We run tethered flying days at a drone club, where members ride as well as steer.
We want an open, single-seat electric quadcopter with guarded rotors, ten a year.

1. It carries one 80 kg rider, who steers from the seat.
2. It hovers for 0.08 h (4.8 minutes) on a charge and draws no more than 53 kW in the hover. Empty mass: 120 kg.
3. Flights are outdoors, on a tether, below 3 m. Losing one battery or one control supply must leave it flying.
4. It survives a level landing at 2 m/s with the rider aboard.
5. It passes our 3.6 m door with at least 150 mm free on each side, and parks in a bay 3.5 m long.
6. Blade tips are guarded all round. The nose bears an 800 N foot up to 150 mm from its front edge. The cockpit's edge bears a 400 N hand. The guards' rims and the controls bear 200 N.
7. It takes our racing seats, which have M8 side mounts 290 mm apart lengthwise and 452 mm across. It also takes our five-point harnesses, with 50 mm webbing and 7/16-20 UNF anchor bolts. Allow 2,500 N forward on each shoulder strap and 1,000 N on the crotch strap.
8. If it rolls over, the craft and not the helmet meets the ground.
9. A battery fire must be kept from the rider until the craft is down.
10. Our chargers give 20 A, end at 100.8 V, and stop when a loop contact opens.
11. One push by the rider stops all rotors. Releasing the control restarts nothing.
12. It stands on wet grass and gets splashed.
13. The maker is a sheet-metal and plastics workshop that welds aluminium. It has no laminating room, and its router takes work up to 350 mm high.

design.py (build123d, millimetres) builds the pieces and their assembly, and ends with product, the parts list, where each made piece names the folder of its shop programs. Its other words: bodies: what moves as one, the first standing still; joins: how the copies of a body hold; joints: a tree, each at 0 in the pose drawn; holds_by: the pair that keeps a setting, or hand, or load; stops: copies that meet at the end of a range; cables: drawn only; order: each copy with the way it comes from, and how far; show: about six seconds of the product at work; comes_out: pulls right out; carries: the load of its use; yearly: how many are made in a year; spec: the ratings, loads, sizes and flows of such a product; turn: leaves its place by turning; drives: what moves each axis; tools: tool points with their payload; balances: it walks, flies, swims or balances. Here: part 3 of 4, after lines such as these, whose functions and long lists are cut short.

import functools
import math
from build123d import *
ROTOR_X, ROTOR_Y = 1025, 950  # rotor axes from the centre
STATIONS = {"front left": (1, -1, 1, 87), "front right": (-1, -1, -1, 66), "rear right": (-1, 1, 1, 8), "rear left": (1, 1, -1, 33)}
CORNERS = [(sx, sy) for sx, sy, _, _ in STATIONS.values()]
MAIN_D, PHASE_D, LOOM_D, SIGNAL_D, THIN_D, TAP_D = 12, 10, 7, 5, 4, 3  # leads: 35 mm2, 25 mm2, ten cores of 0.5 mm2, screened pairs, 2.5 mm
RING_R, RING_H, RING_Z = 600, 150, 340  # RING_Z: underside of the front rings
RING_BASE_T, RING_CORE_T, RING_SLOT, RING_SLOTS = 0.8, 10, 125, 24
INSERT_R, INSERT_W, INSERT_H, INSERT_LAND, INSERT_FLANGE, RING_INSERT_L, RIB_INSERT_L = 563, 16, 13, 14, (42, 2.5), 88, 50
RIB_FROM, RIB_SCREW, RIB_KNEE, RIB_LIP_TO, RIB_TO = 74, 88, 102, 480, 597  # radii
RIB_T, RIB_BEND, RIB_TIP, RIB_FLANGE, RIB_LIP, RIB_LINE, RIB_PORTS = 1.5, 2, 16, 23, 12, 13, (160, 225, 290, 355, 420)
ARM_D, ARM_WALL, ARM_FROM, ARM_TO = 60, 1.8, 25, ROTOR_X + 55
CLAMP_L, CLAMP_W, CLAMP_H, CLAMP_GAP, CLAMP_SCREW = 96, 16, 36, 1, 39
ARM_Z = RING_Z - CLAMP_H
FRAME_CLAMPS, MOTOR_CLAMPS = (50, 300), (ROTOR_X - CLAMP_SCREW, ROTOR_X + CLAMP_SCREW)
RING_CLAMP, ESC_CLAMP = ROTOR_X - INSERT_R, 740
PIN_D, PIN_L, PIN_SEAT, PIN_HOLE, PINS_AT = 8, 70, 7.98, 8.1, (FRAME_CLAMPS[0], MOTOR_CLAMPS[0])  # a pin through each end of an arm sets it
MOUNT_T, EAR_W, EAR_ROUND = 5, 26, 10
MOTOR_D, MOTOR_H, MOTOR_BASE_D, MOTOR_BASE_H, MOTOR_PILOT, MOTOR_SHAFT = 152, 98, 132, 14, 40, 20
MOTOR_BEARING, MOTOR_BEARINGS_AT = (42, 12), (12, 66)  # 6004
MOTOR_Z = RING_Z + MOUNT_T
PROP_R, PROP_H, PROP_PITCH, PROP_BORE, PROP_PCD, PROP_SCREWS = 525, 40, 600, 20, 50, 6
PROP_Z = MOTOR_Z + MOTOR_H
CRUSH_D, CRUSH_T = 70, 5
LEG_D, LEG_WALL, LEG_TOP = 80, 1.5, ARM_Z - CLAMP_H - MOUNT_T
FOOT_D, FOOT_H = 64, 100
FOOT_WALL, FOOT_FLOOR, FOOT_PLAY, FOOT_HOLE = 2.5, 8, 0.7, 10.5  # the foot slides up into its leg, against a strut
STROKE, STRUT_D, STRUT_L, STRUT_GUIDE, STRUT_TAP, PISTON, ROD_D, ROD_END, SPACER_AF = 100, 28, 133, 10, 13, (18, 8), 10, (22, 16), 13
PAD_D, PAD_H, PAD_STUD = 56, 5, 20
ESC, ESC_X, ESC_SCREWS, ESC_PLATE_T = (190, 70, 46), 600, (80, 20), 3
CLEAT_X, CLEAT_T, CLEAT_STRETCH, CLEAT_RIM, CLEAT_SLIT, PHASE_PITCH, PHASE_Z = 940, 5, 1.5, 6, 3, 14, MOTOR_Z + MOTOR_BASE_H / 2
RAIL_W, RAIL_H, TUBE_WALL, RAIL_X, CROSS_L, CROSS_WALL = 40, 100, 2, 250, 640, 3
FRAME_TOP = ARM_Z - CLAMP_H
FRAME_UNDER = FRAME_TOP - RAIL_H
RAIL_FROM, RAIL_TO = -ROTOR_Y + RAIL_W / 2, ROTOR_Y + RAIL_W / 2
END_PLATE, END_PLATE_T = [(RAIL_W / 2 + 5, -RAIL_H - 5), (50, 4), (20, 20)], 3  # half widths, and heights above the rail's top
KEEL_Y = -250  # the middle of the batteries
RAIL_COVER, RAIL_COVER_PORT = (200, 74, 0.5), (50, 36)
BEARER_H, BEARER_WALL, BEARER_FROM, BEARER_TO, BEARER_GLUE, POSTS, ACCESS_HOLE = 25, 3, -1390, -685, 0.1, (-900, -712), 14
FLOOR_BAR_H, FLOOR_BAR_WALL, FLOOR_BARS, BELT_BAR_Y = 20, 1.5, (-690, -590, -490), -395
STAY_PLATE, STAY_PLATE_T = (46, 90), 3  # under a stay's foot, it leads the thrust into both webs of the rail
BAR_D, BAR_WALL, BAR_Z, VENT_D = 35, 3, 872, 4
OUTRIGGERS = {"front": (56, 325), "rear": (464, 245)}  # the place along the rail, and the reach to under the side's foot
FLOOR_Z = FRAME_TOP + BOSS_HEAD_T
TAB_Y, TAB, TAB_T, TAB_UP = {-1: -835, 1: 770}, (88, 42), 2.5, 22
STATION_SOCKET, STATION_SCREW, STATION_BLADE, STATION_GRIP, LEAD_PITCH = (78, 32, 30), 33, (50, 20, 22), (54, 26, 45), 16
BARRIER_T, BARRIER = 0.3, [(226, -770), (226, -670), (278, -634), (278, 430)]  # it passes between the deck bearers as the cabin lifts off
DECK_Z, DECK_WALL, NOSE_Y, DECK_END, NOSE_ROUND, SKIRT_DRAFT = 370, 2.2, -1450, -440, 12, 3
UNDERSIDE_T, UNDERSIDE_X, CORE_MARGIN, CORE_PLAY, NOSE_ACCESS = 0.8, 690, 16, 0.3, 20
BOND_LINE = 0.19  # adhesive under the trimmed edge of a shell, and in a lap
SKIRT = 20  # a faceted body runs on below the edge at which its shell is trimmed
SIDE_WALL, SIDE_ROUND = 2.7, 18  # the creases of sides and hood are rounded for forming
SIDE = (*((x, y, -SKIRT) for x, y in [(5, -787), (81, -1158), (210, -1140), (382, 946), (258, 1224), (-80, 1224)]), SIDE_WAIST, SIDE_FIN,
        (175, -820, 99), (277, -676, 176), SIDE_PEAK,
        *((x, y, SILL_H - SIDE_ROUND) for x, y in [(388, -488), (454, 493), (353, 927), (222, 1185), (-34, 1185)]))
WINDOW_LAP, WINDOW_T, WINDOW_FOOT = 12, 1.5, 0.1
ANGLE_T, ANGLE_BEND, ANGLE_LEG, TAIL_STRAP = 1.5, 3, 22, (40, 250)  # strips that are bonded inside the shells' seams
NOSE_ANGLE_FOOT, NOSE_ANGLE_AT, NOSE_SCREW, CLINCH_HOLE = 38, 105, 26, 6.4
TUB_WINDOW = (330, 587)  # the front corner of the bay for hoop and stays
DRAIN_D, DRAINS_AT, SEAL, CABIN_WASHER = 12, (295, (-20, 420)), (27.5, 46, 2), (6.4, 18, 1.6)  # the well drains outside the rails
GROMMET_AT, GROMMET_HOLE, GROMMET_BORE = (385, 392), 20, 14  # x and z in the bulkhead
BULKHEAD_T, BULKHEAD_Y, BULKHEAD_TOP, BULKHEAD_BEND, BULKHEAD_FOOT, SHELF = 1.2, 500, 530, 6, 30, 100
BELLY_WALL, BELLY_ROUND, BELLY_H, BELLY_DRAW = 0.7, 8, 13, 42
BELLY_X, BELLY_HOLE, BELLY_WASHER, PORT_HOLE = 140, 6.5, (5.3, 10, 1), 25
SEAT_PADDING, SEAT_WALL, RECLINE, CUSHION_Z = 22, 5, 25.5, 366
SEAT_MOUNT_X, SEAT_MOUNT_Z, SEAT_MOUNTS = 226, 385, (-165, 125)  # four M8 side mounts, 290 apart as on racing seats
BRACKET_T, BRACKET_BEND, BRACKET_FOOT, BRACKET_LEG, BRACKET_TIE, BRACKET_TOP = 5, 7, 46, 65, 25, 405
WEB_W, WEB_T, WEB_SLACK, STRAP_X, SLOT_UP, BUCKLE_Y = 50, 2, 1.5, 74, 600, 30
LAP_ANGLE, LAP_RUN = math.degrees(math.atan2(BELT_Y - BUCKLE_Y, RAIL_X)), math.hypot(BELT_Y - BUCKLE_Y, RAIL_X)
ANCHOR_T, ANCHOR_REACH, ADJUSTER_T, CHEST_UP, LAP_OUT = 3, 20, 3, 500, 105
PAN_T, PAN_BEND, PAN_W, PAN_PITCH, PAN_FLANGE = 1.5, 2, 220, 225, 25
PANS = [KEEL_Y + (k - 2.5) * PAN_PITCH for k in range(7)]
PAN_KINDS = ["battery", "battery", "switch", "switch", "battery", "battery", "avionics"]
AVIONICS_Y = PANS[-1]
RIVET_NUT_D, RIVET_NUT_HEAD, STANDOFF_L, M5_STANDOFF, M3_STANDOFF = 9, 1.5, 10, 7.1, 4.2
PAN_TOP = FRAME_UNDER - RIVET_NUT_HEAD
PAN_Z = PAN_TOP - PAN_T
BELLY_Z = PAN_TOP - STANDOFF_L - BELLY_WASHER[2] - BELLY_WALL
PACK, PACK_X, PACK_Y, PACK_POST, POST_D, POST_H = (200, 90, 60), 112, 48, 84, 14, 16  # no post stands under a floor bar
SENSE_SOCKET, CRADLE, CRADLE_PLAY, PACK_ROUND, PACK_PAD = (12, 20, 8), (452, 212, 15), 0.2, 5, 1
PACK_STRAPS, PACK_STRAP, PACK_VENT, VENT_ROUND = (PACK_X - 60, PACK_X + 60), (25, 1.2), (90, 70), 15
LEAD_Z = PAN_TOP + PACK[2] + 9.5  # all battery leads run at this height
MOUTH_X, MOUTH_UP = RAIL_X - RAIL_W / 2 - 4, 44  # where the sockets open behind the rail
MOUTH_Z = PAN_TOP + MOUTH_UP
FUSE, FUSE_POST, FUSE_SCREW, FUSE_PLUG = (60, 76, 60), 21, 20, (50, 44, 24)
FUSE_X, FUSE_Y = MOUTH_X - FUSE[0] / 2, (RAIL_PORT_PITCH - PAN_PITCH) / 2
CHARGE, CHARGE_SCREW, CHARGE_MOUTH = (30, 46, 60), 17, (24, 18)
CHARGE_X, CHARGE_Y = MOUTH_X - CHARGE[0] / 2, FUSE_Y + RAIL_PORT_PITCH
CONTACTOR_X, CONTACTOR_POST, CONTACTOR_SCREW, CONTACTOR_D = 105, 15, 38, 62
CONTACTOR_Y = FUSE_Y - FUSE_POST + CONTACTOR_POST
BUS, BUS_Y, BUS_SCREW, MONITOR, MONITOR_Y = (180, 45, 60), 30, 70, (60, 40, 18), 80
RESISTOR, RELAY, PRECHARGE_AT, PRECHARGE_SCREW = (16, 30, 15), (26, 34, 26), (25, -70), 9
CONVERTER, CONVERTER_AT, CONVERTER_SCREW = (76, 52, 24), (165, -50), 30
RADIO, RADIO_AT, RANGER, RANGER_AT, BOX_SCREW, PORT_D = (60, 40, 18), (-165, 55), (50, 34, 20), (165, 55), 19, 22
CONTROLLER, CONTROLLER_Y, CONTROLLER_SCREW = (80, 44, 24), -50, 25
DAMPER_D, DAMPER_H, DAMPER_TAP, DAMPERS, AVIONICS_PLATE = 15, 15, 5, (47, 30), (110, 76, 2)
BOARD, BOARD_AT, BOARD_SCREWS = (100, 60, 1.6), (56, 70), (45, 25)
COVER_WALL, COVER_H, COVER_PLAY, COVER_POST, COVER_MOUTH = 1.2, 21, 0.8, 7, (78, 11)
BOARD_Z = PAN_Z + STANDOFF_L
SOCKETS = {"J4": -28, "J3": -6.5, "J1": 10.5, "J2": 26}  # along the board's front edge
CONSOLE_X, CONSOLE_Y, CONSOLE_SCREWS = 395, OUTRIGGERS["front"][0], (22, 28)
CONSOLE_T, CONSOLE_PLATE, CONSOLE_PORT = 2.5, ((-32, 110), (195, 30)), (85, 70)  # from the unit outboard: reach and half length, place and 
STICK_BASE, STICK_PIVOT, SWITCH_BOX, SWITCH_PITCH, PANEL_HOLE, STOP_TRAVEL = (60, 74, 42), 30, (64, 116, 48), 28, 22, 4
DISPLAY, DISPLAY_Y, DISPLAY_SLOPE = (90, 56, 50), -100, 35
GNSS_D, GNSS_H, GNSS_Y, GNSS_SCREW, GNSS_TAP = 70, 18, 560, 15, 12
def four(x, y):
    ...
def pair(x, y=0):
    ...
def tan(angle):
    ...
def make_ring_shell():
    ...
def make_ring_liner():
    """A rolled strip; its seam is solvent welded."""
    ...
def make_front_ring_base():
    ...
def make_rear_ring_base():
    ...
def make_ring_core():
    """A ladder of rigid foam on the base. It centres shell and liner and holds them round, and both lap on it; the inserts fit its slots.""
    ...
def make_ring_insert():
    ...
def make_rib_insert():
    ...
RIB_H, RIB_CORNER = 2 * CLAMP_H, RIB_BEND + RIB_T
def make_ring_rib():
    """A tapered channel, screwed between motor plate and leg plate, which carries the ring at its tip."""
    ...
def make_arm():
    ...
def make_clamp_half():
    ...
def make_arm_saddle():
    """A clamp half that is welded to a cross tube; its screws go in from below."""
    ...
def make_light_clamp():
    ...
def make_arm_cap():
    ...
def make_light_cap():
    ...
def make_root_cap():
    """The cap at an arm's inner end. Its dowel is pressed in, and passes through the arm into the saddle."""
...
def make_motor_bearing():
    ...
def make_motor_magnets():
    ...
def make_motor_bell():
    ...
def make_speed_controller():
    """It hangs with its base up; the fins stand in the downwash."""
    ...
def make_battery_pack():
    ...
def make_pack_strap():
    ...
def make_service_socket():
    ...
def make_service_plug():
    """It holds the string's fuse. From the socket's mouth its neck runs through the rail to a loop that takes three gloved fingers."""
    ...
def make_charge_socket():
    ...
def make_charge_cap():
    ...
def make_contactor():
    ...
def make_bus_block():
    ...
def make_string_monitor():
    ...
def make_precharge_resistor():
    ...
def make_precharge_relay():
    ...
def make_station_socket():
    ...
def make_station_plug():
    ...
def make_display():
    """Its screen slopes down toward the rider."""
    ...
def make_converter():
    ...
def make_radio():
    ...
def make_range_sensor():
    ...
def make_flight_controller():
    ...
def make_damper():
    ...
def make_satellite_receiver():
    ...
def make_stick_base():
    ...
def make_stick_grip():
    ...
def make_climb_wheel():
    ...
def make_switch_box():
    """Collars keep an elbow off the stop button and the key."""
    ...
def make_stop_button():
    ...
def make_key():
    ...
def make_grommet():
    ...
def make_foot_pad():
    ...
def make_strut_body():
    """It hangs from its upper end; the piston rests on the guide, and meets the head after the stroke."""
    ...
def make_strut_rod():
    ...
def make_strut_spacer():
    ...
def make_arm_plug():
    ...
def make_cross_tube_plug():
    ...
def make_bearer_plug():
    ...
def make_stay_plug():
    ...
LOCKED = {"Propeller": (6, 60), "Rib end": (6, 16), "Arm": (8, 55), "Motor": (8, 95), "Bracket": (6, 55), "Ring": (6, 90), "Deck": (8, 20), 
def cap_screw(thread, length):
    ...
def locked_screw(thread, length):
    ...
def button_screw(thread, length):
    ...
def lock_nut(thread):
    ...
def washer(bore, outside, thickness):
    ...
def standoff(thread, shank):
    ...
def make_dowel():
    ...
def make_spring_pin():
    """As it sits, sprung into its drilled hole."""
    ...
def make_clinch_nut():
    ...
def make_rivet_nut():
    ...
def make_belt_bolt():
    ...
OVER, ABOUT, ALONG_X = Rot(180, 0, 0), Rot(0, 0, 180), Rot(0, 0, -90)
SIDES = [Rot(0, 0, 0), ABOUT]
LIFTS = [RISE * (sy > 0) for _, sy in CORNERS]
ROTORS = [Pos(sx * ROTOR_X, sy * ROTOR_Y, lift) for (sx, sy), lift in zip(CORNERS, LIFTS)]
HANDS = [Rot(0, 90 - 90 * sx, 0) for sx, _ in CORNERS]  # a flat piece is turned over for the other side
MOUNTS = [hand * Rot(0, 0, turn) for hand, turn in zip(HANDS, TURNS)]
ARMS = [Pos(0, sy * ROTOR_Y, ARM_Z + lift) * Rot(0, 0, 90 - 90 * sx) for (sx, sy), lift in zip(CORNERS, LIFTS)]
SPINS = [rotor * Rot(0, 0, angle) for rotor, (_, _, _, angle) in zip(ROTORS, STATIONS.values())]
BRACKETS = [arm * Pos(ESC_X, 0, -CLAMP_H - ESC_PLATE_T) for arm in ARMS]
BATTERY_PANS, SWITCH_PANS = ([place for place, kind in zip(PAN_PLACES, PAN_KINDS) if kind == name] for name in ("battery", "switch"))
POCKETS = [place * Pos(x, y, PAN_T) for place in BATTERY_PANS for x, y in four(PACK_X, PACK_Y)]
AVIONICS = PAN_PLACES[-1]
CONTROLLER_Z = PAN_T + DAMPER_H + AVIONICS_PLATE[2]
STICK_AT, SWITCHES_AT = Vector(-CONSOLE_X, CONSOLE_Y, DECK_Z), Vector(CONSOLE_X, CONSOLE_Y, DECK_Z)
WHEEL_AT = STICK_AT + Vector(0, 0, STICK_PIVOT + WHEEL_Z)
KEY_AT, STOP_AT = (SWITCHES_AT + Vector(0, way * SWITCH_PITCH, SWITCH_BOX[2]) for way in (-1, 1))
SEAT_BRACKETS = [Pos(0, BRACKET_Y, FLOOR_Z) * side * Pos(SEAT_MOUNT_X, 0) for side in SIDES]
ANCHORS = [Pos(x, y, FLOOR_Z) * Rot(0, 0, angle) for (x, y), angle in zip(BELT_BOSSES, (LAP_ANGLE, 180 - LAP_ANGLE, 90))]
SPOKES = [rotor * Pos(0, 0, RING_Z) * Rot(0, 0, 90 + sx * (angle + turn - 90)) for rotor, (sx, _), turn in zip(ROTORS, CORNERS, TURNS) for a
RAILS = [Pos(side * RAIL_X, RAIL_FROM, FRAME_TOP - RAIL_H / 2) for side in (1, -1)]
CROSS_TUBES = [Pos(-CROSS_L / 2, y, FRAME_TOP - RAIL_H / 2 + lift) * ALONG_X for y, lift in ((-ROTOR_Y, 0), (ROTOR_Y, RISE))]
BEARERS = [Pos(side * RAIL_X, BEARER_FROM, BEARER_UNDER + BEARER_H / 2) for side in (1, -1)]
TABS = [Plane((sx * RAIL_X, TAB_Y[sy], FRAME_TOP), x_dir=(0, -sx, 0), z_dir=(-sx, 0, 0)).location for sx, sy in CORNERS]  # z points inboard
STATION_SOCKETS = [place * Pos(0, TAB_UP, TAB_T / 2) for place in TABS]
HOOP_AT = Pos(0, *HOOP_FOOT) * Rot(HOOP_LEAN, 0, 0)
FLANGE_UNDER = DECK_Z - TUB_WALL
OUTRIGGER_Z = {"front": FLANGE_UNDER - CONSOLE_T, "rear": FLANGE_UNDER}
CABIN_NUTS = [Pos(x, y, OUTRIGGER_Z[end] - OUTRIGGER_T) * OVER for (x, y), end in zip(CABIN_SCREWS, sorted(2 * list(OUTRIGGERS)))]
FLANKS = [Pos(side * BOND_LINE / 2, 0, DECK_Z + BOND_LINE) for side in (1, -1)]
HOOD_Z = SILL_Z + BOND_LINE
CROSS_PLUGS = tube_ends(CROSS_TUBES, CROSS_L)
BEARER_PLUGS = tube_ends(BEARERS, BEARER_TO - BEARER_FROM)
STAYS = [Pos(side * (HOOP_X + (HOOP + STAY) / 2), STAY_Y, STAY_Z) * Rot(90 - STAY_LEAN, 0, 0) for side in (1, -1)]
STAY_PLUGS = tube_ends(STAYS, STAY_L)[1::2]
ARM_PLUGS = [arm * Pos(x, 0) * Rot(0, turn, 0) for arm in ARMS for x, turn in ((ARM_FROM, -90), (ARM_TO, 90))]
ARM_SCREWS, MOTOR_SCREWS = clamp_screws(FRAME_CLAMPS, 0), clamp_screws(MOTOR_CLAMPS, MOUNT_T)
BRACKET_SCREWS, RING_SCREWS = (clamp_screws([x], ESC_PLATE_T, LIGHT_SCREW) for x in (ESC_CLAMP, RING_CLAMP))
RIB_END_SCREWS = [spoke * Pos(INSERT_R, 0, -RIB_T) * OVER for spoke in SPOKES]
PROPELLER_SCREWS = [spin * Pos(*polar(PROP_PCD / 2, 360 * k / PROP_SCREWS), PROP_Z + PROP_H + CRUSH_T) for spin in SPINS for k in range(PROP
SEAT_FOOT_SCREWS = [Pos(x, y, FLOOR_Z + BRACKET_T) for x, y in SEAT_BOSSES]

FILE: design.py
DECK_SCREWS = [Pos(x, y, BEARER_UNDER + BEARER_WALL) for x, y in DECK_BOSSES]
SEAT_SCREWS = [place * Pos(BRACKET_T, way * BRACKET_MOUNT, SEAT_MOUNT_Z - FLOOR_Z) * Rot(0, 90, 0) for place in SEAT_BRACKETS for way in (1, -1)]
RIB_ROOTS = [spoke * Pos(RIB_SCREW, 0) * face for spoke in SPOKES for face in (Pos(0, 0), Pos(0, 0, -RIB_H) * OVER)]  # where the ribs meet the ears, with z into the ear


def switchgear(x, y):
    """One place for each string, on the switch pan of its end of the keel, with x pointing outboard."""
    return [Pos(sx * x, KEEL_Y + sy * (PAN_PITCH / 2 + y), PAN_TOP) * SIDES[sx < 0] for sx, sy in CORNERS]


SERVICE_PLUGS = [place * Pos(0, 0, MOUTH_UP) for place in switchgear(MOUTH_X, FUSE_Y)]
CHARGE_CAPS = [place * Pos(0, 0, MOUTH_UP) * Rot(0, 90, 0) for place in switchgear(RAIL_X + RAIL_W / 2, CHARGE_Y)]


def outrigger_places(end):
    return [Pos(0, OUTRIGGERS[end][0], OUTRIGGER_Z[end]) * side * Pos(RAIL_X + RAIL_W / 2, 0) for side in SIDES]

def both_hands(place):
    """A place on the left, and that of the same piece on the right; the piece is symmetric about its own yz plane."""
    left, other = Plane(place), lambda v: Vector(-v.X, v.Y, v.Z)
    return [place, Plane(other(left.origin), x_dir=-other(left.x_dir), z_dir=other(left.z_dir)).location]


def angle_places(name, shell):
    return both_hands(shell * angle_frame(name)[0].location)


NOSE_ANGLES = both_hands(FLANKS[0] * NOSE_ANGLE)
NOSE_SEATS = [place * Pos(0, NOSE_SCREW) for place in NOSE_ANGLES]


def tail_place():
    foot, top = (Vector(0, y, z) for _, y, z in (SIDE[4], SIDE[14]))
    out = (top - foot).cross(Vector(1, 0, 0)).normalized()
    return Pos(0, 0, DECK_Z + BOND_LINE) * Plane((foot + top) / 2 + Vector(0, 0, SKIRT / 2).project_to_line(top - foot) + out * (SIDE_ROUND - SIDE_WALL - ANGLE_T / 2), x_dir=(1, 0, 0), z_dir=out).location


def window_places():
    left = flank(SIDE_WALL + WINDOW_T / 2)
    other = lambda v: Vector(-v.X, v.Y, v.Z)
    right = Plane(other(left.origin), x_dir=other(left.x_dir), z_dir=-other(left.z_dir))
    return [FLANKS[0] * left.location, FLANKS[1] * right.location]


if __name__ == "__main__":
    rail, cross_tube, deck_post, deck_bearer, saddle = make_rail(), make_cross_tube(), make_deck_post(), make_deck_bearer(), make_arm_saddle()
    seat_boss, belt_boss, rivet_nut, cable_tab, arm, clamp = make_seat_boss(), make_belt_boss(), make_rivet_nut(), make_cable_tab(), make_arm(), make_clamp_half()
    end_plate, bearer_plug, arm_plug, cap, floor_bar, stay = make_end_plate(), make_bearer_plug(), make_arm_plug(), make_arm_cap(), make_floor_bar(), make_hoop_stay()
    motor_plate, leg_plate, front_leg, rear_leg, foot, pad = make_motor_plate(), make_leg_plate(), make_front_leg(), make_rear_leg(), make_foot(), make_foot_pad()
    base, stator, bearing, bell, magnets = make_motor_base(), make_motor_stator(), make_motor_bearing(), make_motor_bell(), make_motor_magnets()
    propeller_cw, propeller_ccw, crush_plate, cleat = make_propeller_cw(), make_propeller_ccw(), make_crush_plate(), make_lead_cleat()
    bracket, speed_controller, rib, ring_insert, rib_insert = make_controller_bracket(), make_speed_controller(), make_ring_rib(), make_ring_insert(), make_rib_insert()
    front_ring_base, rear_ring_base, ring_shell, ring_liner, window = make_front_ring_base(), make_rear_ring_base(), make_ring_shell(), make_ring_liner(), make_side_window()
    battery_pan, switch_pan, pack, strap, console_plate = make_battery_pan(), make_switch_pan(), make_battery_pack(), make_pack_strap(), make_console_plate()
    service_socket, service_plug, charge_socket = make_service_socket(), make_service_plug(), make_charge_socket()
    contactor, resistor, relay, converter, damper = make_contactor(), make_precharge_resistor(), make_precharge_relay(), make_converter(), make_damper()
    stay_plate, stay_plug, cross_plug, pack_pad, light_clamp, light_cap = make_stay_plate(), make_stay_plug(), make_cross_tube_plug(), make_pack_pad(), make_light_clamp(), make_light_cap()
    bus_block, monitor, charge_cap, station_socket, station_plug = make_bus_block(), make_string_monitor(), make_charge_cap(), make_station_socket(), make_station_plug()
    safety_board, board_cover, cradle, rail_cover, ring_core = make_safety_board(), make_board_cover(), make_pack_cradle(), make_rail_cover(), make_ring_core()
    root_cap, dowel, spring_pin, strut_body, strut_rod, strut_spacer = make_root_cap(), make_dowel(), make_spring_pin(), make_strut_body(), make_strut_rod(), make_strut_spacer()
    front_outrigger, rear_outrigger, clinch_nut, seal, cabin_washer = make_front_outrigger(), make_rear_outrigger(), make_clinch_nut(), washer(*SEAL), washer(*CABIN_WASHER)
    side_angle, nose_angle, hood_angle, hood_rear_angle = make_side_angle(), make_nose_angle(), make_hood_angle(), make_hood_rear_angle()
    seat_bracket, adjuster, anchor, belt_bolt, grommet = make_seat_bracket(), make_harness_adjuster(), make_harness_anchor(), make_belt_bolt(), make_grommet()
    m3x30, m5x12, m6x16_cap = (cap_screw(*size) for size in ((3, 30), (5, 12), (6, 16)))
    locked = {name: locked_screw(*size) for name, size in LOCKED.items()}
    m4x6, m4x8, m4x10, m4x12, m5x10, m6x16, m6x20, m8x16 = (button_screw(*size) for size in ((4, 6), (4, 8), (4, 10), (4, 12), (5, 10), (6, 16), (6, 20), (8, 16)))
    m5_washer, m6_nut, m3_standoff, m5_standoff = washer(*BELLY_WASHER), lock_nut(6), standoff(3, M3_STANDOFF), standoff(5, M5_STANDOFF)
    assembly = Compound(children=[
        *[place * rail for place in RAILS],  # Rail
        *[place * cross_tube for place in CROSS_TUBES],  # Cross tube
        *[Pos(side * RAIL_X, RAIL_TO + END_PLATE_T / 2, FRAME_TOP) * Plane.XZ.location * end_plate for side in (1, -1)],  # End plate
        *[Pos(-FLOOR_BAR_L / 2, y, FRAME_TOP - FLOOR_BAR_H / 2) * ALONG_X * floor_bar for y in FLOOR_BARS],  # Floor bar
        Pos(-FLOOR_BAR_L / 2, BELT_BAR_Y, FRAME_TOP - FLOOR_BAR_H / 2) * ALONG_X * make_belt_bar(),  # Belt bar-1
        *[Pos(x, y, FRAME_TOP) * Rot(90, 0, 0) * deck_post for x, y in DECK_BOSSES],  # Deck post
        *[Pos(x, y, FRAME_TOP + POST_L) * seat_boss for x, y in DECK_BOSSES],  # Deck boss
        *[place * deck_bearer for place in BEARERS],  # Deck bearer
        *[place * locked["Deck"] for place in DECK_SCREWS],  # Deck screw
        HOOP_AT * make_head_hoop(),  # Head hoop-1
        Pos(-BAR_L / 2, BAR_Y, BAR_Z) * Rot(0, 90, 0) * make_harness_bar(),  # Harness bar-1
        *[Pos(side * RAIL_X, STAY_Y, FRAME_TOP + STAY_PLATE_T / 2) * stay_plate for side in (1, -1)],  # Stay plate
        *[place * stay for place in STAYS],  # Hoop stay
        *[place * front_outrigger for place in outrigger_places("front")],  # Front outrigger
        *[place * rear_outrigger for place in outrigger_places("rear")],  # Rear outrigger
        *[place * Pos(x, 0) * OVER * saddle for place in ARMS for x in FRAME_CLAMPS],  # Arm saddle
        *[Pos(x, y, FRAME_TOP) * seat_boss for x, y in SEAT_BOSSES],  # Seat boss
        *[Pos(x, y, FRAME_TOP) * belt_boss for x, y in BELT_BOSSES],  # Belt boss
        *[place * cable_tab for place in TABS],  # Cable tab
        *[place * station_socket for place in STATION_SOCKETS],  # Station socket
        *[place * station_plug for place in STATION_SOCKETS],  # Station plug
        *[place * Pos(x, 0, -TAB_T) * OVER * m4x10 for place in STATION_SOCKETS for x, _ in pair(STATION_SCREW)],  # Socket screw
        *[Pos(side * (FLOOR_BAR_L - RAIL_COVER[2]) / 2, KEEL_Y, MOUTH_Z) * Plane.YZ.location * rail_cover for side in (1, -1)],  # Rail cover
        *[place * cross_plug for place in CROSS_PLUGS],  # Cross tube plug
        *[place * bearer_plug for place in BEARER_PLUGS],  # Bearer plug
        *[place * stay_plug for place in STAY_PLUGS],  # Stay plug
        *[Pos(x, y, FRAME_UNDER) * rivet_nut for x, y in PAN_SCREWS],  # Rivet nut
        Pos(0, 0, FRAME_TOP + BARRIER_T / 2) * make_fire_barrier(),  # Fire barrier-1
        Pos(0, 0, FRAME_TOP) * make_front_barrier(),  # Front barrier-1
        *[place * Pos(ARM_FROM, 0) * Rot(0, 90, 0) * arm for place in ARMS],  # Arm
        *[place * arm_plug for place in ARM_PLUGS],  # Arm plug
        *[place * Pos(CLEAT_X, 0) * Plane.YZ.location * cleat for place in ARMS],  # Lead cleat
        *[place * Pos(FRAME_CLAMPS[0], 0) * root_cap for place in ARMS],  # Root cap
        *[place * Pos(FRAME_CLAMPS[1], 0) * cap for place in ARMS],  # Arm cap
        *[place * Pos(PINS_AT[0], 0, -PIN_L / 2) * dowel for place in ARMS],  # Arm dowel
        *[place * Pos(PINS_AT[1], 0, -PIN_L / 2) * spring_pin for place in ARMS],  # Motor pin
        *[place * locked["Arm"] for place in ARM_SCREWS],  # Arm screw
        *[place * Pos(x, 0) * clamp for place in ARMS for x in MOTOR_CLAMPS],  # Upper clamp
        *[place * Pos(x, 0) * OVER * clamp for place in ARMS for x in MOTOR_CLAMPS],  # Lower clamp
        *[place * half * light_clamp for place in ARMS for half in (Pos(RING_CLAMP, 0), Pos(RING_CLAMP, 0) * OVER, Pos(ESC_CLAMP, 0) * OVER)],  # Light clamp
        *[place * Pos(ESC_CLAMP, 0) * light_cap for place in ARMS],  # Light cap
        *[rotor * Pos(0, 0, RING_Z + MOUNT_T / 2) * mount * motor_plate for rotor, mount in zip(ROTORS, MOUNTS)],  # Motor plate
        *[rotor * Pos(0, 0, LEG_TOP + MOUNT_T / 2) * mount * leg_plate for rotor, mount in zip(ROTORS, MOUNTS)],  # Leg plate
        *[Pos(rotor.position.X, -ROTOR_Y, PAD_H + FOOT_H) * front_leg for rotor in ROTORS[:2]],  # Front leg
        *[Pos(rotor.position.X, ROTOR_Y, PAD_H + FOOT_H) * rear_leg for rotor in ROTORS[2:]],  # Rear leg
        *[Pos(x, y, PAD_H) * foot for x, y in four(ROTOR_X, ROTOR_Y)],  # Foot
        *[Pos(x, y) * pad for x, y in four(ROTOR_X, ROTOR_Y)],  # Foot pad
        *[Pos(x, y, LEG_TOP) * strut_body for x, y in four(ROTOR_X, ROTOR_Y)],  # Strut body
        *[Pos(x, y, PAD_H + FOOT_FLOOR) * strut_rod for x, y in four(ROTOR_X, ROTOR_Y)],  # Strut rod
        *[Pos(rotor.position.X, ROTOR_Y, LEG_TOP) * strut_spacer for rotor in ROTORS[2:]],  # Strut spacer
        *[rotor * Pos(0, 0, LEG_TOP + MOUNT_T) * m8x16 for rotor in ROTORS],  # Strut screw
        *[place * locked["Motor"] for place in MOTOR_SCREWS],  # Motor screw
        *[rotor * Pos(0, 0, MOTOR_Z) * base for rotor in ROTORS],  # Motor base
        *[rotor * Pos(0, 0, MOTOR_Z) * stator for rotor in ROTORS],  # Motor stator
        *[rotor * Pos(0, 0, MOTOR_Z + z) * bearing for rotor in ROTORS for z in MOTOR_BEARINGS_AT],  # Motor bearing
        *[spin * Pos(0, 0, MOTOR_Z) * bell for spin in SPINS],  # Motor bell
        *[spin * Pos(0, 0, MOTOR_Z + STACK_Z) * magnets for spin in SPINS],  # Motor magnets
        *[spin * Pos(0, 0, PROP_Z) * propeller_cw for spin in SPINS[1::2]],  # Propeller CW
        *[spin * Pos(0, 0, PROP_Z) * propeller_ccw for spin in SPINS[0::2]],  # Propeller CCW
        *[spin * Pos(0, 0, PROP_Z + PROP_H + CRUSH_T / 2) * crush_plate for spin in SPINS],  # Crush plate
        *[place * locked["Propeller"] for place in PROPELLER_SCREWS],  # Propeller screw
        *[place * Pos(0, 0, ESC_PLATE_T / 2) * bracket for place in BRACKETS],  # Controller bracket
        *[place * OVER * speed_controller for place in BRACKETS],  # Speed controller
        *[place * Pos(x, y, ESC_PLATE_T) * m4x10 for place in BRACKETS for x, y in four(*ESC_SCREWS)],  # Controller screw
        *[place * locked["Bracket"] for place in BRACKET_SCREWS],  # Bracket screw
        *[place * locked["Ring"] for place in RING_SCREWS],  # Ring screw
        *[spoke * Pos(0, -RIB_LINE) * Rot(-90, 0, 0) * rib for spoke in SPOKES],  # Ring rib
        *[place * Pos(0, 0, MOUNT_T) * m6x16_cap for place in RIB_ROOTS],  # Rib screw
        *[place * Pos(0, 0, -RIB_T) * OVER * m6_nut for place in RIB_ROOTS],  # Rib nut
        *[place * locked["Rib end"] for place in RIB_END_SCREWS],  # Rib end screw
        *[place * Pos(RING_CLAMP, 0, CLAMP_H) * ALONG_X * ring_insert for place in ARMS],  # Ring insert
        *[spoke * Pos(INSERT_R, 0) * ALONG_X * rib_insert for spoke in SPOKES],  # Rib insert
        *[rotor * Pos(0, 0, RING_Z + RING_BASE_T / 2) * hand * front_ring_base for rotor, hand in zip(ROTORS[:2], HANDS[:2])],  # Front ring base
        *[rotor * Pos(0, 0, RING_Z + RING_BASE_T / 2) * hand * rear_ring_base for rotor, hand in zip(ROTORS[2:], HANDS[2:])],  # Rear ring base
        *[rotor * Pos(0, 0, RING_Z + RING_BASE_T + RING_CORE_T / 2) * ring_core for rotor in ROTORS],  # Ring core
        *[rotor * Pos(0, 0, RING_Z + BOND_LINE) * ring_shell for rotor in ROTORS],  # Ring shell
        *[rotor * Pos(0, 0, RING_Z + RING_BASE_T) * ring_liner for rotor in ROTORS],  # Ring liner
        Pos(0, 0, DECK_Z) * make_deck(),  # Deck-1
        Pos(0, 0, DECK_Z) * make_deck_core(),  # Deck core-1
        Pos(0, 0, BEARER_UNDER - UNDERSIDE_T / 2) * make_deck_underside(),  # Deck underside-1
        Pos(0, 0, DECK_Z) * make_tub(),  # Tub-1
        *[Pos(0, CONSOLE_Y, FLANGE_UNDER - CONSOLE_T / 2) * side * Pos(CONSOLE_X, 0) * console_plate for side in SIDES],  # Console plate
        FLANKS[0] * make_side_left(),  # Side left-1
        FLANKS[1] * make_side_right(),  # Side right-1
        *[place * window for place in window_places()],  # Side window
        *[place * side_angle for place in angle_places("side", FLANKS[0])],  # Side angle
        *[place * nose_angle for place in NOSE_ANGLES],  # Nose angle
        *[place * Pos(0, 0, ANGLE_T) * clinch_nut for place in NOSE_SEATS],  # Nose nut
        *[place * Pos(0, 0, -BOND_LINE - DECK_WALL) * OVER * m5_washer for place in NOSE_SEATS],  # Nose washer
        *[place * Pos(0, 0, -BOND_LINE - DECK_WALL - BELLY_WASHER[2]) * OVER * m5x10 for place in NOSE_SEATS],  # Nose screw
        tail_place() * make_tail_strap(),  # Tail strap-1
        Pos(0, BULKHEAD_Y, TUB_FLOOR) * make_bulkhead(),  # Bulkhead-1
        Pos(0, 0, HOOD_Z) * make_hood(),  # Hood-1
        Pos(0, 0, HOOD_Z) * make_hood_crown(),  # Hood crown-1
        *[place * hood_angle for place in angle_places("hood", Pos(0, 0, HOOD_Z))],  # Hood angle
        *[place * hood_rear_angle for place in angle_places("hood rear", Pos(0, 0, HOOD_Z))],  # Hood rear angle
        *[Pos(x, y, DECK_Z) * cabin_washer for x, y in CABIN_SCREWS],  # Cabin washer
        *[Pos(x, y, DECK_Z + CABIN_WASHER[2]) * m6x20 for x, y in CABIN_SCREWS],  # Cabin screw
        *[place * m6_nut for place in CABIN_NUTS],  # Cabin nut
        *[Pos(x, y, TUB_FLOOR) * seal for x, y in SEAT_BOSSES + BELT_BOSSES],  # Boss seal
        Pos(0, 0, BELLY_Z) * make_belly(),  # Belly-1
        *[Pos(x, y, BELLY_Z + BELLY_WALL) * m5_washer for x, y in BELLY_SCREWS],  # Belly washer
        *[Pos(x, y, BELLY_Z) * OVER * m5x10 for x, y in BELLY_SCREWS],  # Belly screw
        *[place * seat_bracket for place in SEAT_BRACKETS],  # Seat bracket
        *[place * locked["Seat foot"] for place in SEAT_FOOT_SCREWS],  # Seat foot screw
        *[place * locked["Seat"] for place in SEAT_SCREWS],  # Seat screw
        Pos(0, 0, 0) * make_seat_shell(),  # Seat shell-1
        Pos(0, 0, 0) * make_seat_padding(),  # Seat padding-1
        Pos(0, 0, 0) * make_harness_webbing(),  # Harness webbing-1
        Pos(0, BUCKLE_Y, CUSHION_Z + WEB_T) * make_harness_buckle(),  # Harness buckle-1
        *[BACKREST.location * Pos(side * STRAP_X, CHEST_UP, WEB_T + ADJUSTER_T / 2) * adjuster for side in (1, -1)],  # Chest adjuster
        *[Pos(0, BUCKLE_Y, CUSHION_Z + WEB_T + ADJUSTER_T / 2) * Rot(0, 0, side * (90 - LAP_ANGLE)) * Pos(0, LAP_OUT) * adjuster for side in (1, -1)],  # Lap adjuster
        *[place * anchor for place in ANCHORS],  # Harness anchor
        *[place * Pos(0, 0, ANCHOR_T) * belt_bolt for place in ANCHORS],  # Belt bolt
        Pos(STICK_AT) * make_stick_base(),  # Stick base-1
        Pos(STICK_AT) * Pos(0, 0, STICK_PIVOT) * make_stick_grip(),  # Stick grip-1
        Pos(WHEEL_AT) * make_climb_wheel(),  # Climb wheel-1
        Pos(SWITCHES_AT) * make_switch_box(),  # Switch box-1
        Pos(KEY_AT) * make_key(),  # Key-1
        Pos(STOP_AT) * make_stop_button(),  # Stop button-1
        *[Pos(x, y, FLANGE_UNDER - CONSOLE_T) * OVER * m4x12 for x, y in CONSOLE_HOLES],  # Console screw
        Pos(CONSOLE_X, DISPLAY_Y, DECK_Z) * make_display(),  # Display-1
        *[Pos(x, y, FLANGE_UNDER) * OVER * m4x8 for x, y in DISPLAY_HOLES],  # Display screw
        *[Pos(side * GROMMET_AT[0], BULKHEAD_Y - BULKHEAD_T / 2, GROMMET_AT[1]) * Rot(90, 0, 0) * grommet for side in (1, -1)],  # Grommet
        Pos(0, GNSS_Y, BULKHEAD_TOP) * make_satellite_receiver(),  # Satellite receiver-1
        *[Pos(x, GNSS_Y, BULKHEAD_TOP - BULKHEAD_T) * OVER * m5x12 for x, _ in pair(GNSS_SCREW)],  # Receiver screw
        *[place * battery_pan for place in BATTERY_PANS],  # Battery pan
        *[place * switch_pan for place in SWITCH_PANS],  # Switch pan
        AVIONICS * make_avionics_pan(),  # Avionics pan-1
        *[Pos(x, y, PAN_Z) * OVER * m6x16 for x, y in PAN_SCREWS],  # Pan screw
        *[Pos(x, y, PAN_TOP) * OVER * m5_standoff for x, y in BELLY_SCREWS],  # Belly standoff
        *[place * Pos(0, 0, PAN_T + CRADLE[2] / 2) * cradle for place in BATTERY_PANS],  # Pack cradle
        *[place * Pos(0, 0, PACK_PAD / 2) * pack_pad for place in POCKETS],  # Pack pad
        *[place * Pos(0, 0, PACK_PAD) * pack for place in POCKETS],  # Battery pack
        *[place * Pos(side * x, 0) * strap for place in BATTERY_PANS for side in (1, -1) for x in PACK_STRAPS],  # Pack strap
        *[place * service_socket for place in switchgear(FUSE_X, FUSE_Y)],  # Service socket
        *[place * service_plug for place in SERVICE_PLUGS],  # Service plug
        *[place * charge_socket for place in switchgear(CHARGE_X, CHARGE_Y)],  # Charge socket
        *[place * charge_cap for place in CHARGE_CAPS],  # Charge cap
        *[place * contactor for place in switchgear(CONTACTOR_X, CONTACTOR_Y)],  # Contactor
        *[place * monitor for place in switchgear(PACK_X, MONITOR_Y)],  # String monitor

        *[place * Pos(0, BUS_Y, PAN_T) * bus_block for place in SWITCH_PANS],  # Bus block
        *[place * Pos(*PRECHARGE_AT, PAN_T) * resistor for place in SWITCH_PANS],  # Precharge resistor
        *[place * Pos(-PRECHARGE_AT[0], PRECHARGE_AT[1], PAN_T) * relay for place in SWITCH_PANS],  # Precharge relay
        *[place * Pos(x, y) * OVER * m4x8 for place in SWITCH_PANS for x, y in SWITCH_SCREWS],  # Switchgear screw
        *[AVIONICS * Pos(x, y, PAN_T) * converter for x, y in CONVERTERS],  # Converter
        AVIONICS * Pos(*RADIO_AT, PAN_T) * make_radio(),  # Radio-1
        AVIONICS * Pos(*RANGER_AT, PAN_T) * make_range_sensor(),  # Range sensor-1
        *[AVIONICS * Pos(x, y, PAN_T) * damper for x, y in DAMPERS_AT],  # Damper
        *[AVIONICS * Pos(x, y) * OVER * m4x8 for x, y in AVIONICS_SCREWS],  # Avionics screw
        *[AVIONICS * Pos(x, y) * OVER * m4x6 for x, y in DAMPERS_AT],  # Damper foot screw
        AVIONICS * Pos(0, CONTROLLER_Y, CONTROLLER_Z - AVIONICS_PLATE[2] / 2) * make_avionics_plate(),  # Avionics plate-1
        *[AVIONICS * Pos(x, y, CONTROLLER_Z) * m4x6 for x, y in DAMPERS_AT],  # Damper screw
        AVIONICS * Pos(0, CONTROLLER_Y, CONTROLLER_Z) * make_flight_controller(),  # Flight controller-1
        *[AVIONICS * Pos(x, CONTROLLER_Y + y, CONTROLLER_Z - AVIONICS_PLATE[2]) * OVER * m4x8 for x, y in pair(CONTROLLER_SCREW)],  # Flight controller screw
        *[AVIONICS * Pos(x, y) * m3_standoff for x, y in BOARD_POSTS],  # Board standoff
        *[AVIONICS * Pos(x, y, STANDOFF_L) * safety_board for x, y in BOARDS],  # Safety board
        *[AVIONICS * Pos(x, y, STANDOFF_L + BOARD[2]) * board_cover for x, y in BOARDS],  # Board cover
        *[AVIONICS * Pos(x, y, STANDOFF_L + BOARD[2] + COVER_H) * m3x30 for x, y in BOARD_POSTS],  # Board screw
    ])


# ================================================================ cable runs
# how far from the keel's middle each lead runs along it, and how high the leads run that pass under the heavy ones
SIGNAL_X, PLUS_X, MINUS_X, RETURN_X, LOOM_X, CLEAR_OF_PLUG = 14, 44, 60, 76, 221, 340
BUS_Z, TAP_Z, LOOM_Z, FEED_Z, INTERLOCK_Z = 214, 200, 223, 244, 178
PLUG_Z, CONTROLLER_TOP, CONTROLLER_AT = BOARD_Z + BOARD[2] + 4, PAN_Z + CONTROLLER_Z + 16, AVIONICS_Y + CONTROLLER_Y
PACK_ROWS = sorted(y - KEEL_Y + way * PACK_Y for y, kind in zip(PANS, PAN_KINDS) if kind == "battery" and y > KEEL_Y for way in (1, -1))
FUSE_ROW, CHARGE_ROW, CONTACTOR_ROW, BUS_ROW, MONITOR_ROW, PRECHARGE_ROW = (PAN_PITCH / 2 + y for y in (FUSE_Y, CHARGE_Y, CONTACTOR_Y, BUS_Y, MONITOR_Y, PRECHARGE_AT[1]))
MONITOR_TOP, CONVERTER_TOP = PAN_TOP + MONITOR[2], PAN_TOP + CONVERTER[2]


def cable(d, colour, *corners):
    """Straight runs between corners, with bends of a little over three diameters."""
    points = [Vector(p) for p in corners]
    ways = [(b - a).normalized() for a, b in zip(points, points[1:])]
    through = [(points[0], ways[0])]
    for corner, before, after in zip(points[1:], ways, ways[1:]):
        run = 3.2 * d * tan(before.get_angle(after) / 2)
        through += [(corner - before * run, before), (corner + after * run, after)]
    return {"d": d, "finish": f"{colour} rubber", "through": [["airframe", list(p), list(way)] for p, way in (*through, (points[-1], ways[-1]))]}


def quarter(sx, sy, *points):
    """Points in one quarter of the keel, each out from its middle, along from it, and up."""
    return [(sx * x, KEEL_Y + sy * y, z) for x, y, z in points]


def socket(side, name, run, z):
    """Forward out of a socket of this side's safety board, and up to the height z."""
    x, y = side * BOARD_AT[0] + SOCKETS[name], AVIONICS_Y + BOARD_AT[1] - BOARD[1] / 2
    return [(x, y, PLUG_Z), (x, y - run, PLUG_Z), (x, y - run, z)]


def port(x, y, z):
    """From the height z down into the flight controller."""
    return [(x, CONTROLLER_AT + y, height) for height in (z, CONTROLLER_TOP)]


def string_cables(k):
    """Four packs in series, through service plug and contactor into the bus block, with the string's sense, charge, interlock and coil leads."""
    sx, sy = CORNERS[k]
    run = lambda d, colour, *points: cable(d, colour, *quarter(sx, sy, *points))
    post, outer, inner, sense_z = POST_D / 2, PACK_X + PACK_POST, PACK_X - PACK_POST, PAN_TOP + PACK_PAD + PACK[2] + SENSE_SOCKET[2] / 2
    bus_in, bus_out, fused, last = BUS_ROW - BUS[1] / 2, BUS_ROW + BUS[1] / 2, FUSE_ROW - FUSE_POST, PACK_ROWS[-1]
    rows, charge_in = list(zip(PACK_ROWS, PACK_ROWS[1:])), CHARGE_X - CHARGE[0] / 2
    return [*(run(MAIN_D, "red", (x, a + post, LEAD_Z), (x, b - post, LEAD_Z)) for x, (a, b) in zip((outer, inner, outer, inner), [(FUSE_ROW + FUSE_POST, PACK_ROWS[0]), *rows])),
            run(MAIN_D, "red", (FUSE_X - post, fused, LEAD_Z), (CONTACTOR_X + post, fused, LEAD_Z)),
            run(MAIN_D, "red", (CONTACTOR_X, CONTACTOR_ROW + CONTACTOR_POST + post, LEAD_Z), (CONTACTOR_X - 5, bus_in - 35, LEAD_Z), (RETURN_X, bus_in, BUS_Z)),
            run(MAIN_D, "black", (outer - post, last, LEAD_Z), (PACK_X + 30, last - 20, LEAD_Z + 3), (RETURN_X, last - 55, LEAD_Z + 3), (RETURN_X, bus_out + 55, LEAD_Z), (RETURN_X, bus_out + 15, BUS_Z), (RETURN_X, bus_out, BUS_Z)),
            *(run(TAP_D, "black", (PACK_X, a + SENSE_SOCKET[1] / 2, sense_z), (PACK_X, b - SENSE_SOCKET[1] / 2, sense_z)) for a, b in rows),
            run(TAP_D, "black", (PACK_X, PACK_ROWS[0] - SENSE_SOCKET[1] / 2, sense_z), *((PACK_X, MONITOR_ROW + 12, z) for z in (sense_z, MONITOR_TOP))),
            run(THIN_D, "black", *((PACK_X, MONITOR_ROW - 12, z) for z in (MONITOR_TOP, TAP_Z)), (CONTACTOR_X, CONTACTOR_ROW + CONTACTOR_D / 2, TAP_Z)),
            run(THIN_D, "red", (FUSE_X - FUSE[0] / 2, FUSE_ROW + 25, BUS_Z), (FUSE_X - FUSE[0] / 2 - 15, FUSE_ROW + 25, BUS_Z), (FUSE_X - FUSE[0] / 2 - 15, CHARGE_ROW - 12, BUS_Z), (charge_in, CHARGE_ROW - 12, BUS_Z)),
            run(THIN_D, "black", (BUS[0] / 2, CHARGE_ROW, BUS_Z), (charge_in, CHARGE_ROW, BUS_Z)),
            run(THIN_D, "black", (PACK_X + MONITOR[0] / 2, MONITOR_ROW, INTERLOCK_Z), (CHARGE_X, MONITOR_ROW, INTERLOCK_Z), (CHARGE_X, CHARGE_ROW + CHARGE[1] / 2, INTERLOCK_Z))]


def station_cables(k):
    """From bus block and flight controller to a station's socket; from its plug to the speed controller; and on to the motor."""
    (sx, sy), lift = CORNERS[k], LIFTS[k]
    esc_z, tab_z, bus_out = ARM_Z - CLAMP_H - ESC_PLATE_T - ESC[2] / 2 + lift, FRAME_TOP + TAB_UP, BUS_ROW + BUS[1] / 2
    from_bus = lambda x: quarter(sx, sy, (x, bus_out, BUS_Z), (x, bus_out + 15, BUS_Z), (x, bus_out + 55, LEAD_Z))
    from_controller = [*port(sx * 24, sy * 15, LEAD_Z)[::-1], (sx * SIGNAL_X, CONTROLLER_AT + sy * 55, LEAD_Z)]
    cables = []
    for j, d, colour, x, start in ((-1, MAIN_D, "black", MINUS_X, from_bus(MINUS_X)), (0, MAIN_D, "red", PLUS_X, from_bus(PLUS_X)), (1, SIGNAL_D, "black", SIGNAL_X, from_controller)):
        y, arm_y = TAB_Y[sy] + sy * j * LEAD_PITCH, sy * (ROTOR_Y + j * LEAD_PITCH)
        cables += [cable(d, colour, *start, (sx * x, y - sy * 65, LEAD_Z), (sx * x, y, tab_z), (sx * (RAIL_X - TAB_T / 2 - STATION_SOCKET[2]), y, tab_z)),
                   cable(d, colour, (sx * (RAIL_X + TAB_T / 2 + 1 + STATION_GRIP[2]), y, tab_z), (sx * (CLEAR_OF_PLUG - 10 * j), y, tab_z), (sx * (RING_CLAMP - 25 - 10 * j), arm_y, esc_z), (sx * (ESC_X - ESC[0] / 2), arm_y, esc_z))]
    for j in (-1, 0, 1):
        y, round_arm, motor_z = sy * (ROTOR_Y + PHASE_PITCH * j), sy * (ROTOR_Y + 56 + PHASE_PITCH * j), PHASE_Z + lift
        cables.append(cable(PHASE_D, "black", (sx * (ESC_X + ESC[0] / 2), y, esc_z), (sx * 755, y, esc_z), (sx * 825, round_arm, esc_z + 25), (sx * 850, round_arm, motor_z - 15),
                            (sx * 915, y, motor_z), (sx * (ROTOR_X - MOTOR_BASE_D / 2 + abs(j)), y, motor_z)))
    return cables


def channel_cables(side):
    """One side's converter, safety board, loom to its two string monitors and precharge circuit, and one pole of the tie between the bus blocks."""
    rear, front = (lambda *points, sy=sy: quarter(side, sy, *points) for sy in (1, -1))
    pan = front if side > 0 else rear
    monitor = lambda x, y, z: [(PACK_X + x, MONITOR_ROW + y, height) for height in (z, MONITOR_TOP)]
    converter = lambda x, y, z: [(side * (CONVERTER_AT[0] + x), AVIONICS_Y + CONVERTER_AT[1] + y, height) for height in (z, CONVERTER_TOP)]
    x, relay_top, resistor_top, bus_in = PRECHARGE_AT[0], PAN_TOP + RELAY[2], PAN_TOP + RESISTOR[2], BUS_ROW - BUS[1] / 2
    loom = socket(side, "J4", 33 + 7 * side, LOOM_Z)
    return [cable(MAIN_D, "red" if side > 0 else "black", *rear((12, bus_in, BUS_Z + 4)), *front((12, bus_in, BUS_Z + 4))),
            cable(THIN_D, "black", *rear(*((CHARGE_X + 10, CHARGE_ROW + 12, z) for z in (PAN_TOP + CHARGE[2], FEED_Z))), (side * LOOM_X, CONTROLLER_AT - 50, FEED_Z), *converter(20, -10, FEED_Z)),
            cable(THIN_D, "black", *socket(side, "J1", 18, 207), *converter(-25, 15, 207)),
            cable(THIN_D, "black", *socket(side, "J3", 24 + 4 * side, 214), *port(side * 34, 15, 214)),
            cable(LOOM_D, "black", *loom[:2], (loom[1][0], loom[1][1] - 12, LOOM_Z), (side * LOOM_X, loom[1][1] - 12, LOOM_Z), *rear((LOOM_X, MONITOR_ROW, LOOM_Z), *monitor(20, 0, LOOM_Z))),
            cable(SIGNAL_D, "black", *rear(*monitor(22, -14, 205)[::-1], (PACK_X + 46, FUSE_ROW + 50, 205)), *front((PACK_X + 46, FUSE_ROW + 50, 205), *monitor(22, -14, 205))),
            cable(TAP_D, "black", *pan(*monitor(-14, -14, 196)[::-1], (PACK_X - 14, bus_in - 18, 196), (x + 30, bus_in - 18, 196), (x + 30, PRECHARGE_ROW + 10, 186), (x + RELAY[0] / 2, PRECHARGE_ROW + 10, 186))),
            cable(TAP_D, "red", *pan((CONTACTOR_X - POST_D / 2, FUSE_ROW - FUSE_POST, LEAD_Z), *((x + 6, FUSE_ROW - FUSE_POST, z) for z in (LEAD_Z, relay_top)))),
            cable(TAP_D, "red", *pan((x - RELAY[0] / 2, PRECHARGE_ROW, resistor_top - 5), (RESISTOR[0] / 2 - x, PRECHARGE_ROW, resistor_top - 5))),
            cable(TAP_D, "red", *pan((-x, PRECHARGE_ROW + RESISTOR[1] / 2, resistor_top - 5), (-x, bus_in, resistor_top - 5)))]


def coil_cable():
    """Between the two rear string monitors; it takes each safety board's feeds to the contactor coils of the other side."""
    monitor = lambda side, *heights: quarter(side, 1, *((PACK_X - 20, MONITOR_ROW + 6, z) for z in heights))
    return cable(THIN_D, "black", *monitor(1, MONITOR_TOP, TAP_Z), *monitor(-1, TAP_Z, MONITOR_TOP))


def from_console(side, start, across, up):
    """Aft along the tub's flange, up through the bulkhead's grommet, and in over the avionics."""
    x, z = side * (GROMMET_AT[0] + across), GROMMET_AT[1] + up
    return [*start, (x, BULKHEAD_Y - 40, z), (x, TUB_WINDOW[1] + 15 + 2 * across, z)]


def cockpit_cables():
    low, behind, box, screen = DECK_Z + 10, TUB_WINDOW[1] + 15, CONSOLE_Y + SWITCH_BOX[1] / 2, CONSOLE_X + DISPLAY[0] / 2 - 5
    down = lambda x, across, up, z: [(x, behind + 2 * across, height) for height in (GROMMET_AT[1] + up, z)]
    cables = []
    for side, across in ((1, -2.5), (-1, 2.5)):
        lead = socket(side, "J2", 18, 255)
        cables.append(cable(THIN_D, "black", *from_console(1, [(GROMMET_AT[0] + across, y, low) for y in (box, box + 40)], across, -2), *down(lead[0][0], across, -2, 300), *lead[::-1]))
    return [*cables,
            cable(THIN_D, "black", *from_console(1, [(screen, y, low) for y in (DISPLAY_Y + DISPLAY[1] / 2, box + 40)], 0, 3), *down(34, 0, 3, 254), *port(34, -12, 254)),
            cable(THIN_D, "black", *from_console(-1, [(-GROMMET_AT[0], y, low) for y in (CONSOLE_Y + STICK_BASE[1] / 2, box + 40)], 0, 0), *down(-40, 0, 0, 254), *port(-34, -12, 254)),
            cable(THIN_D, "black", *((0, y, BULKHEAD_TOP + 5) for y in (GNSS_Y + GNSS_D / 2, BULKHEAD_Y + SHELF + 15)), (0, BULKHEAD_Y + SHELF + 15, 248), (0, CONTROLLER_AT + 30, 248), *port(24, 0, 248)),
            *(cable(THIN_D, "black", *((x, AVIONICS_Y + y, z) for z in (PAN_TOP + size[2], 213)), (x, CONTROLLER_AT, 213), *port(math.copysign(34, x), 0, 213)) for (x, y), size in ((RADIO_AT, RADIO), (RANGER_AT, RANGER)))]


# ================================================================ the product
def copy(name, *numbers):
    return [f"{name}-{n}" for n in numbers]


def batch(name, k, each):
    """The copies that belong to the kth station, pan or side."""
    return copy(name, *range(k * each + 1, (k + 1) * each + 1))


def made(folder, material, finish, **more):
    return {"folder": folder, "material": material, "finish": finish, **more}


def bought(name, material, finish, grams, **more):
    return {"bought": name, "material": material, "finish": finish, "grams": grams, **more}


def tapped(d, pitch, centres, start, end):
    return [{"male": False, "d": d, "pitch": pitch, "from": [x, y, start], "to": [x, y, end]} for x, y in centres]


def unit(name, grams, screws, material="aluminium", finish="black plastic"):
    return bought(name, material, finish, grams, threads=tapped(4, 0.7, screws, 0, TAPPED))


def put(copies, way=(0, 0, 1), travel=120):
    return {"put": [copies] if isinstance(copies, str) else copies, "from": list(way), "travel": travel}


def group(name, *steps):
    return {"group": name, "steps": list(steps)}


BELOW, PITCHES = (0, 0, -1), {6: 1, 8: 1.25}
ALLOY, SHEET = "aluminium 6061-T6", "aluminium 5052-H32"
WHITE, BLACK, GREY, ANODISED = "white paint", "black paint", "#34373a paint", "black anodised"
MOTOR = f"brushless outrunner {MOTOR_D} x {MOTOR_H}, stack {STACK_H} long, 60 rpm/V, 100 V, 285 A continuous, 355 A peak"
HARNESS, SEAT_UNIT, DISCONNECT = "five-point harness, 50 mm webbing", "racing bucket seat, M8 side mounts", "manual service disconnect with fuse 350 A 150 V DC, latching, touch-safe"
STICK, SWITCHES = "three-axis Hall-effect side stick 5 V with thumb wheel", "two-channel control station 24 V 6 A with shrouded key switch off-on-start and shrouded emergency stop"
STRUT = f"twin-tube gas-hydraulic strut, stroke {STROKE}, preload 700 N rising to 2,000 N at full stroke, damping 650 N s/m"
CONNECTOR = "keyed latching connector 2 x 400 A 150 V DC with four signal pins, touch-safe"
PROPELLERS = [f"Propeller {'CCW' if sense > 0 else 'CW'}-{k // 2 + 1}" for k, (_, _, sense, _) in enumerate(STATIONS.values())]
LEGS, RING_BASES = (copy(f"Front {name}", 1, 2) + copy(f"Rear {name}", 1, 2) for name in ("leg", "ring base"))
PAN_COPIES = [f"{kind.capitalize()} pan-{PAN_KINDS[:k + 1].count(kind)}" for k, kind in enumerate(PAN_KINDS)]
SIDE_COPIES = ["Side left-1", "Side right-1"]
# Deck and front rings are one bonded unit and the cabin is another. Each is only screwed to the frame, and lifts off it.
BONDS = [*((piece, "Tub-1") for piece in ("Fire barrier-1", "Bulkhead-1", *SIDE_COPIES, *(name for kind in ("Console plate", "Side window", "Side angle") for name in copy(kind, 1, 2)))),
         *((shell, other) for shell in ("Deck-1", "Deck underside-1") for other in (*copy("Deck bearer", 1, 2), "Deck core-1")), *((piece, ring) for piece in ("Deck-1", "Deck core-1") for ring in copy("Ring shell", 1, 2)),
         *((side, other) for n, side in enumerate(SIDE_COPIES, 1) for other in ("Hood-1", "Tail strap-1", *(f"{kind}-{n}" for kind in ("Side window", "Side angle", "Nose angle", "Hood angle", "Hood rear angle")))),
         *((piece, "Hood-1") for piece in ("Hood crown-1", *copy("Hood angle", 1, 2), *copy("Hood rear angle", 1, 2))),
         *((piece, f"Rail-{n}") for n in (1, 2) for piece in (f"Rail cover-{n}", "Front barrier-1")), *((piece, f"Battery pan-{k + 1}") for k in range(4) for piece in (f"Pack cradle-{k + 1}", *batch("Pack pad", k, 4)))]
WELDS = [*((tube, rail_copy) for tube in (*copy("Cross tube", 1, 2), *copy("Floor bar", 1, 2, 3), "Belt bar-1", "Head hoop-1") for rail_copy in copy("Rail", 1, 2)),
         *((tube, "Head hoop-1") for tube in ("Harness bar-1", *copy("Hoop stay", 1, 2))), *((f"Deck boss-{n}", f"Deck post-{n}") for n in (1, 2, 3, 4)), ("Belt boss-3", "Belt bar-1"),
         *((piece, f"Cross tube-{k + 1}") for k in (0, 1) for piece in batch("Arm saddle", k, 4)), *((f"Hoop stay-{n}", f"Stay plate-{n}") for n in (1, 2)),
         *((piece, f"Rail-{k + 1}") for k in (0, 1) for name, each in (("Seat boss", 2), ("Belt boss", 1), ("Deck post", 2), ("Stay plate", 1), ("End plate", 1), ("Front outrigger", 1), ("Rear outrigger", 1)) for piece in batch(name, k, each)),
         *((f"Cable tab-{k + 1}", f"Rail-{1 + (sx < 0)}") for k, (sx, _) in enumerate(CORNERS)), *((piece, "Cross tube-2") for piece in copy("End plate", 1, 2))]
# each kind of plug: where its copies stand, and the tube that each one closes
PLUGS = {"Cross tube plug": (CROSS_PLUGS, copy("Cross tube", 1, 1, 2, 2)), "Bearer plug": (BEARER_PLUGS, copy("Deck bearer", 1, 1, 2, 2)),
         "Stay plug": (STAY_PLUGS, copy("Hoop stay", 1, 2)), "Arm plug": (ARM_PLUGS, sorted(2 * batch("Arm", 0, 4)))}


def push_in(name, k, each):
    return [put(f"{name}-{n + 1}", Plane(PLUGS[name][0][n]).z_dir, 20) for n in range(k * each, (k + 1) * each)]


def station_joins(k):
    n = k + 1
    clamps = [f"Root cap-{n}", *batch("Arm saddle", k, 2), f"Arm cap-{n}", *batch("Upper clamp", k, 2), *batch("Lower clamp", k, 2), *batch("Light clamp", k, 3), f"Light cap-{n}"]
    glued = [(f"Ring liner-{n}", f"Ring shell-{n}"), (f"Ring core-{n}", RING_BASES[k]),
             *((piece, other) for piece in (f"Ring shell-{n}", f"Ring liner-{n}", f"Ring insert-{n}", *batch("Rib insert", k, 2)) for other in (RING_BASES[k], f"Ring core-{n}"))]
    return [[LEGS[k], f"Leg plate-{n}", "weld"], [f"Lead cleat-{n}", f"Arm-{n}", "press"], [f"Arm dowel-{n}", f"Root cap-{n}", "press"],
            *([f"Motor pin-{n}", piece, "press"] for piece in (f"Arm-{n}", f"Upper clamp-{2 * k + 1}", f"Lower clamp-{2 * k + 1}")),
            *([piece, f"Arm-{n}", "clamp"] for piece in clamps), *([*two, "glue"] for two in glued)]


def sideways(names, travel, inward=True):
    """Each of the four stations' copies, from its own side."""
    return [put([name for k, (sx, _) in enumerate(CORNERS) if sx == side for name in names(k)], (side if inward else -side, 0, 0), travel) for side in (1, -1)]


def frame_steps():
    return [{"put": ["Rail-1"]}, put("Cross tube-1", (0, -1, 0)), put("Rail-2", (-1, 0, 0)), put(["Cross tube-2", *copy("Floor bar", 1, 2, 3), "Belt bar-1"]), put(copy("End plate", 1, 2), (0, 1, 0), 30),
            put(batch("Seat boss", 0, 4) + batch("Belt boss", 0, 3)), put(batch("Arm saddle", 0, 8) + batch("Cable tab", 0, 4) + batch("Stay plate", 0, 2)), put(batch("Deck post", 0, 4)), put(batch("Deck boss", 0, 4)),
            group("hoop", {"put": ["Head hoop-1"]}, put("Harness bar-1", (0, -1, 0))), put("@hoop"), put(copy("Hoop stay", 1, 2), (0, -1, 1)),
            *(put([f"Front outrigger-{n}", f"Rear outrigger-{n}"], (side, 0, 0)) for n, side in ((1, 1), (2, -1))),
            put(batch("Rivet nut", 0, len(PAN_SCREWS)), BELOW, 30), *push_in("Cross tube plug", 0, 4), *push_in("Stay plug", 0, 2), put("Rail cover-1", (-1, 0, 0), 20), put("Rail cover-2", (1, 0, 0), 20),
            *sideways(lambda k: [f"Station socket-{k + 1}"] if LIFTS[k] else [], 30, inward=False), *sideways(lambda k: batch("Socket screw", k, 2) if LIFTS[k] else [], 30)]
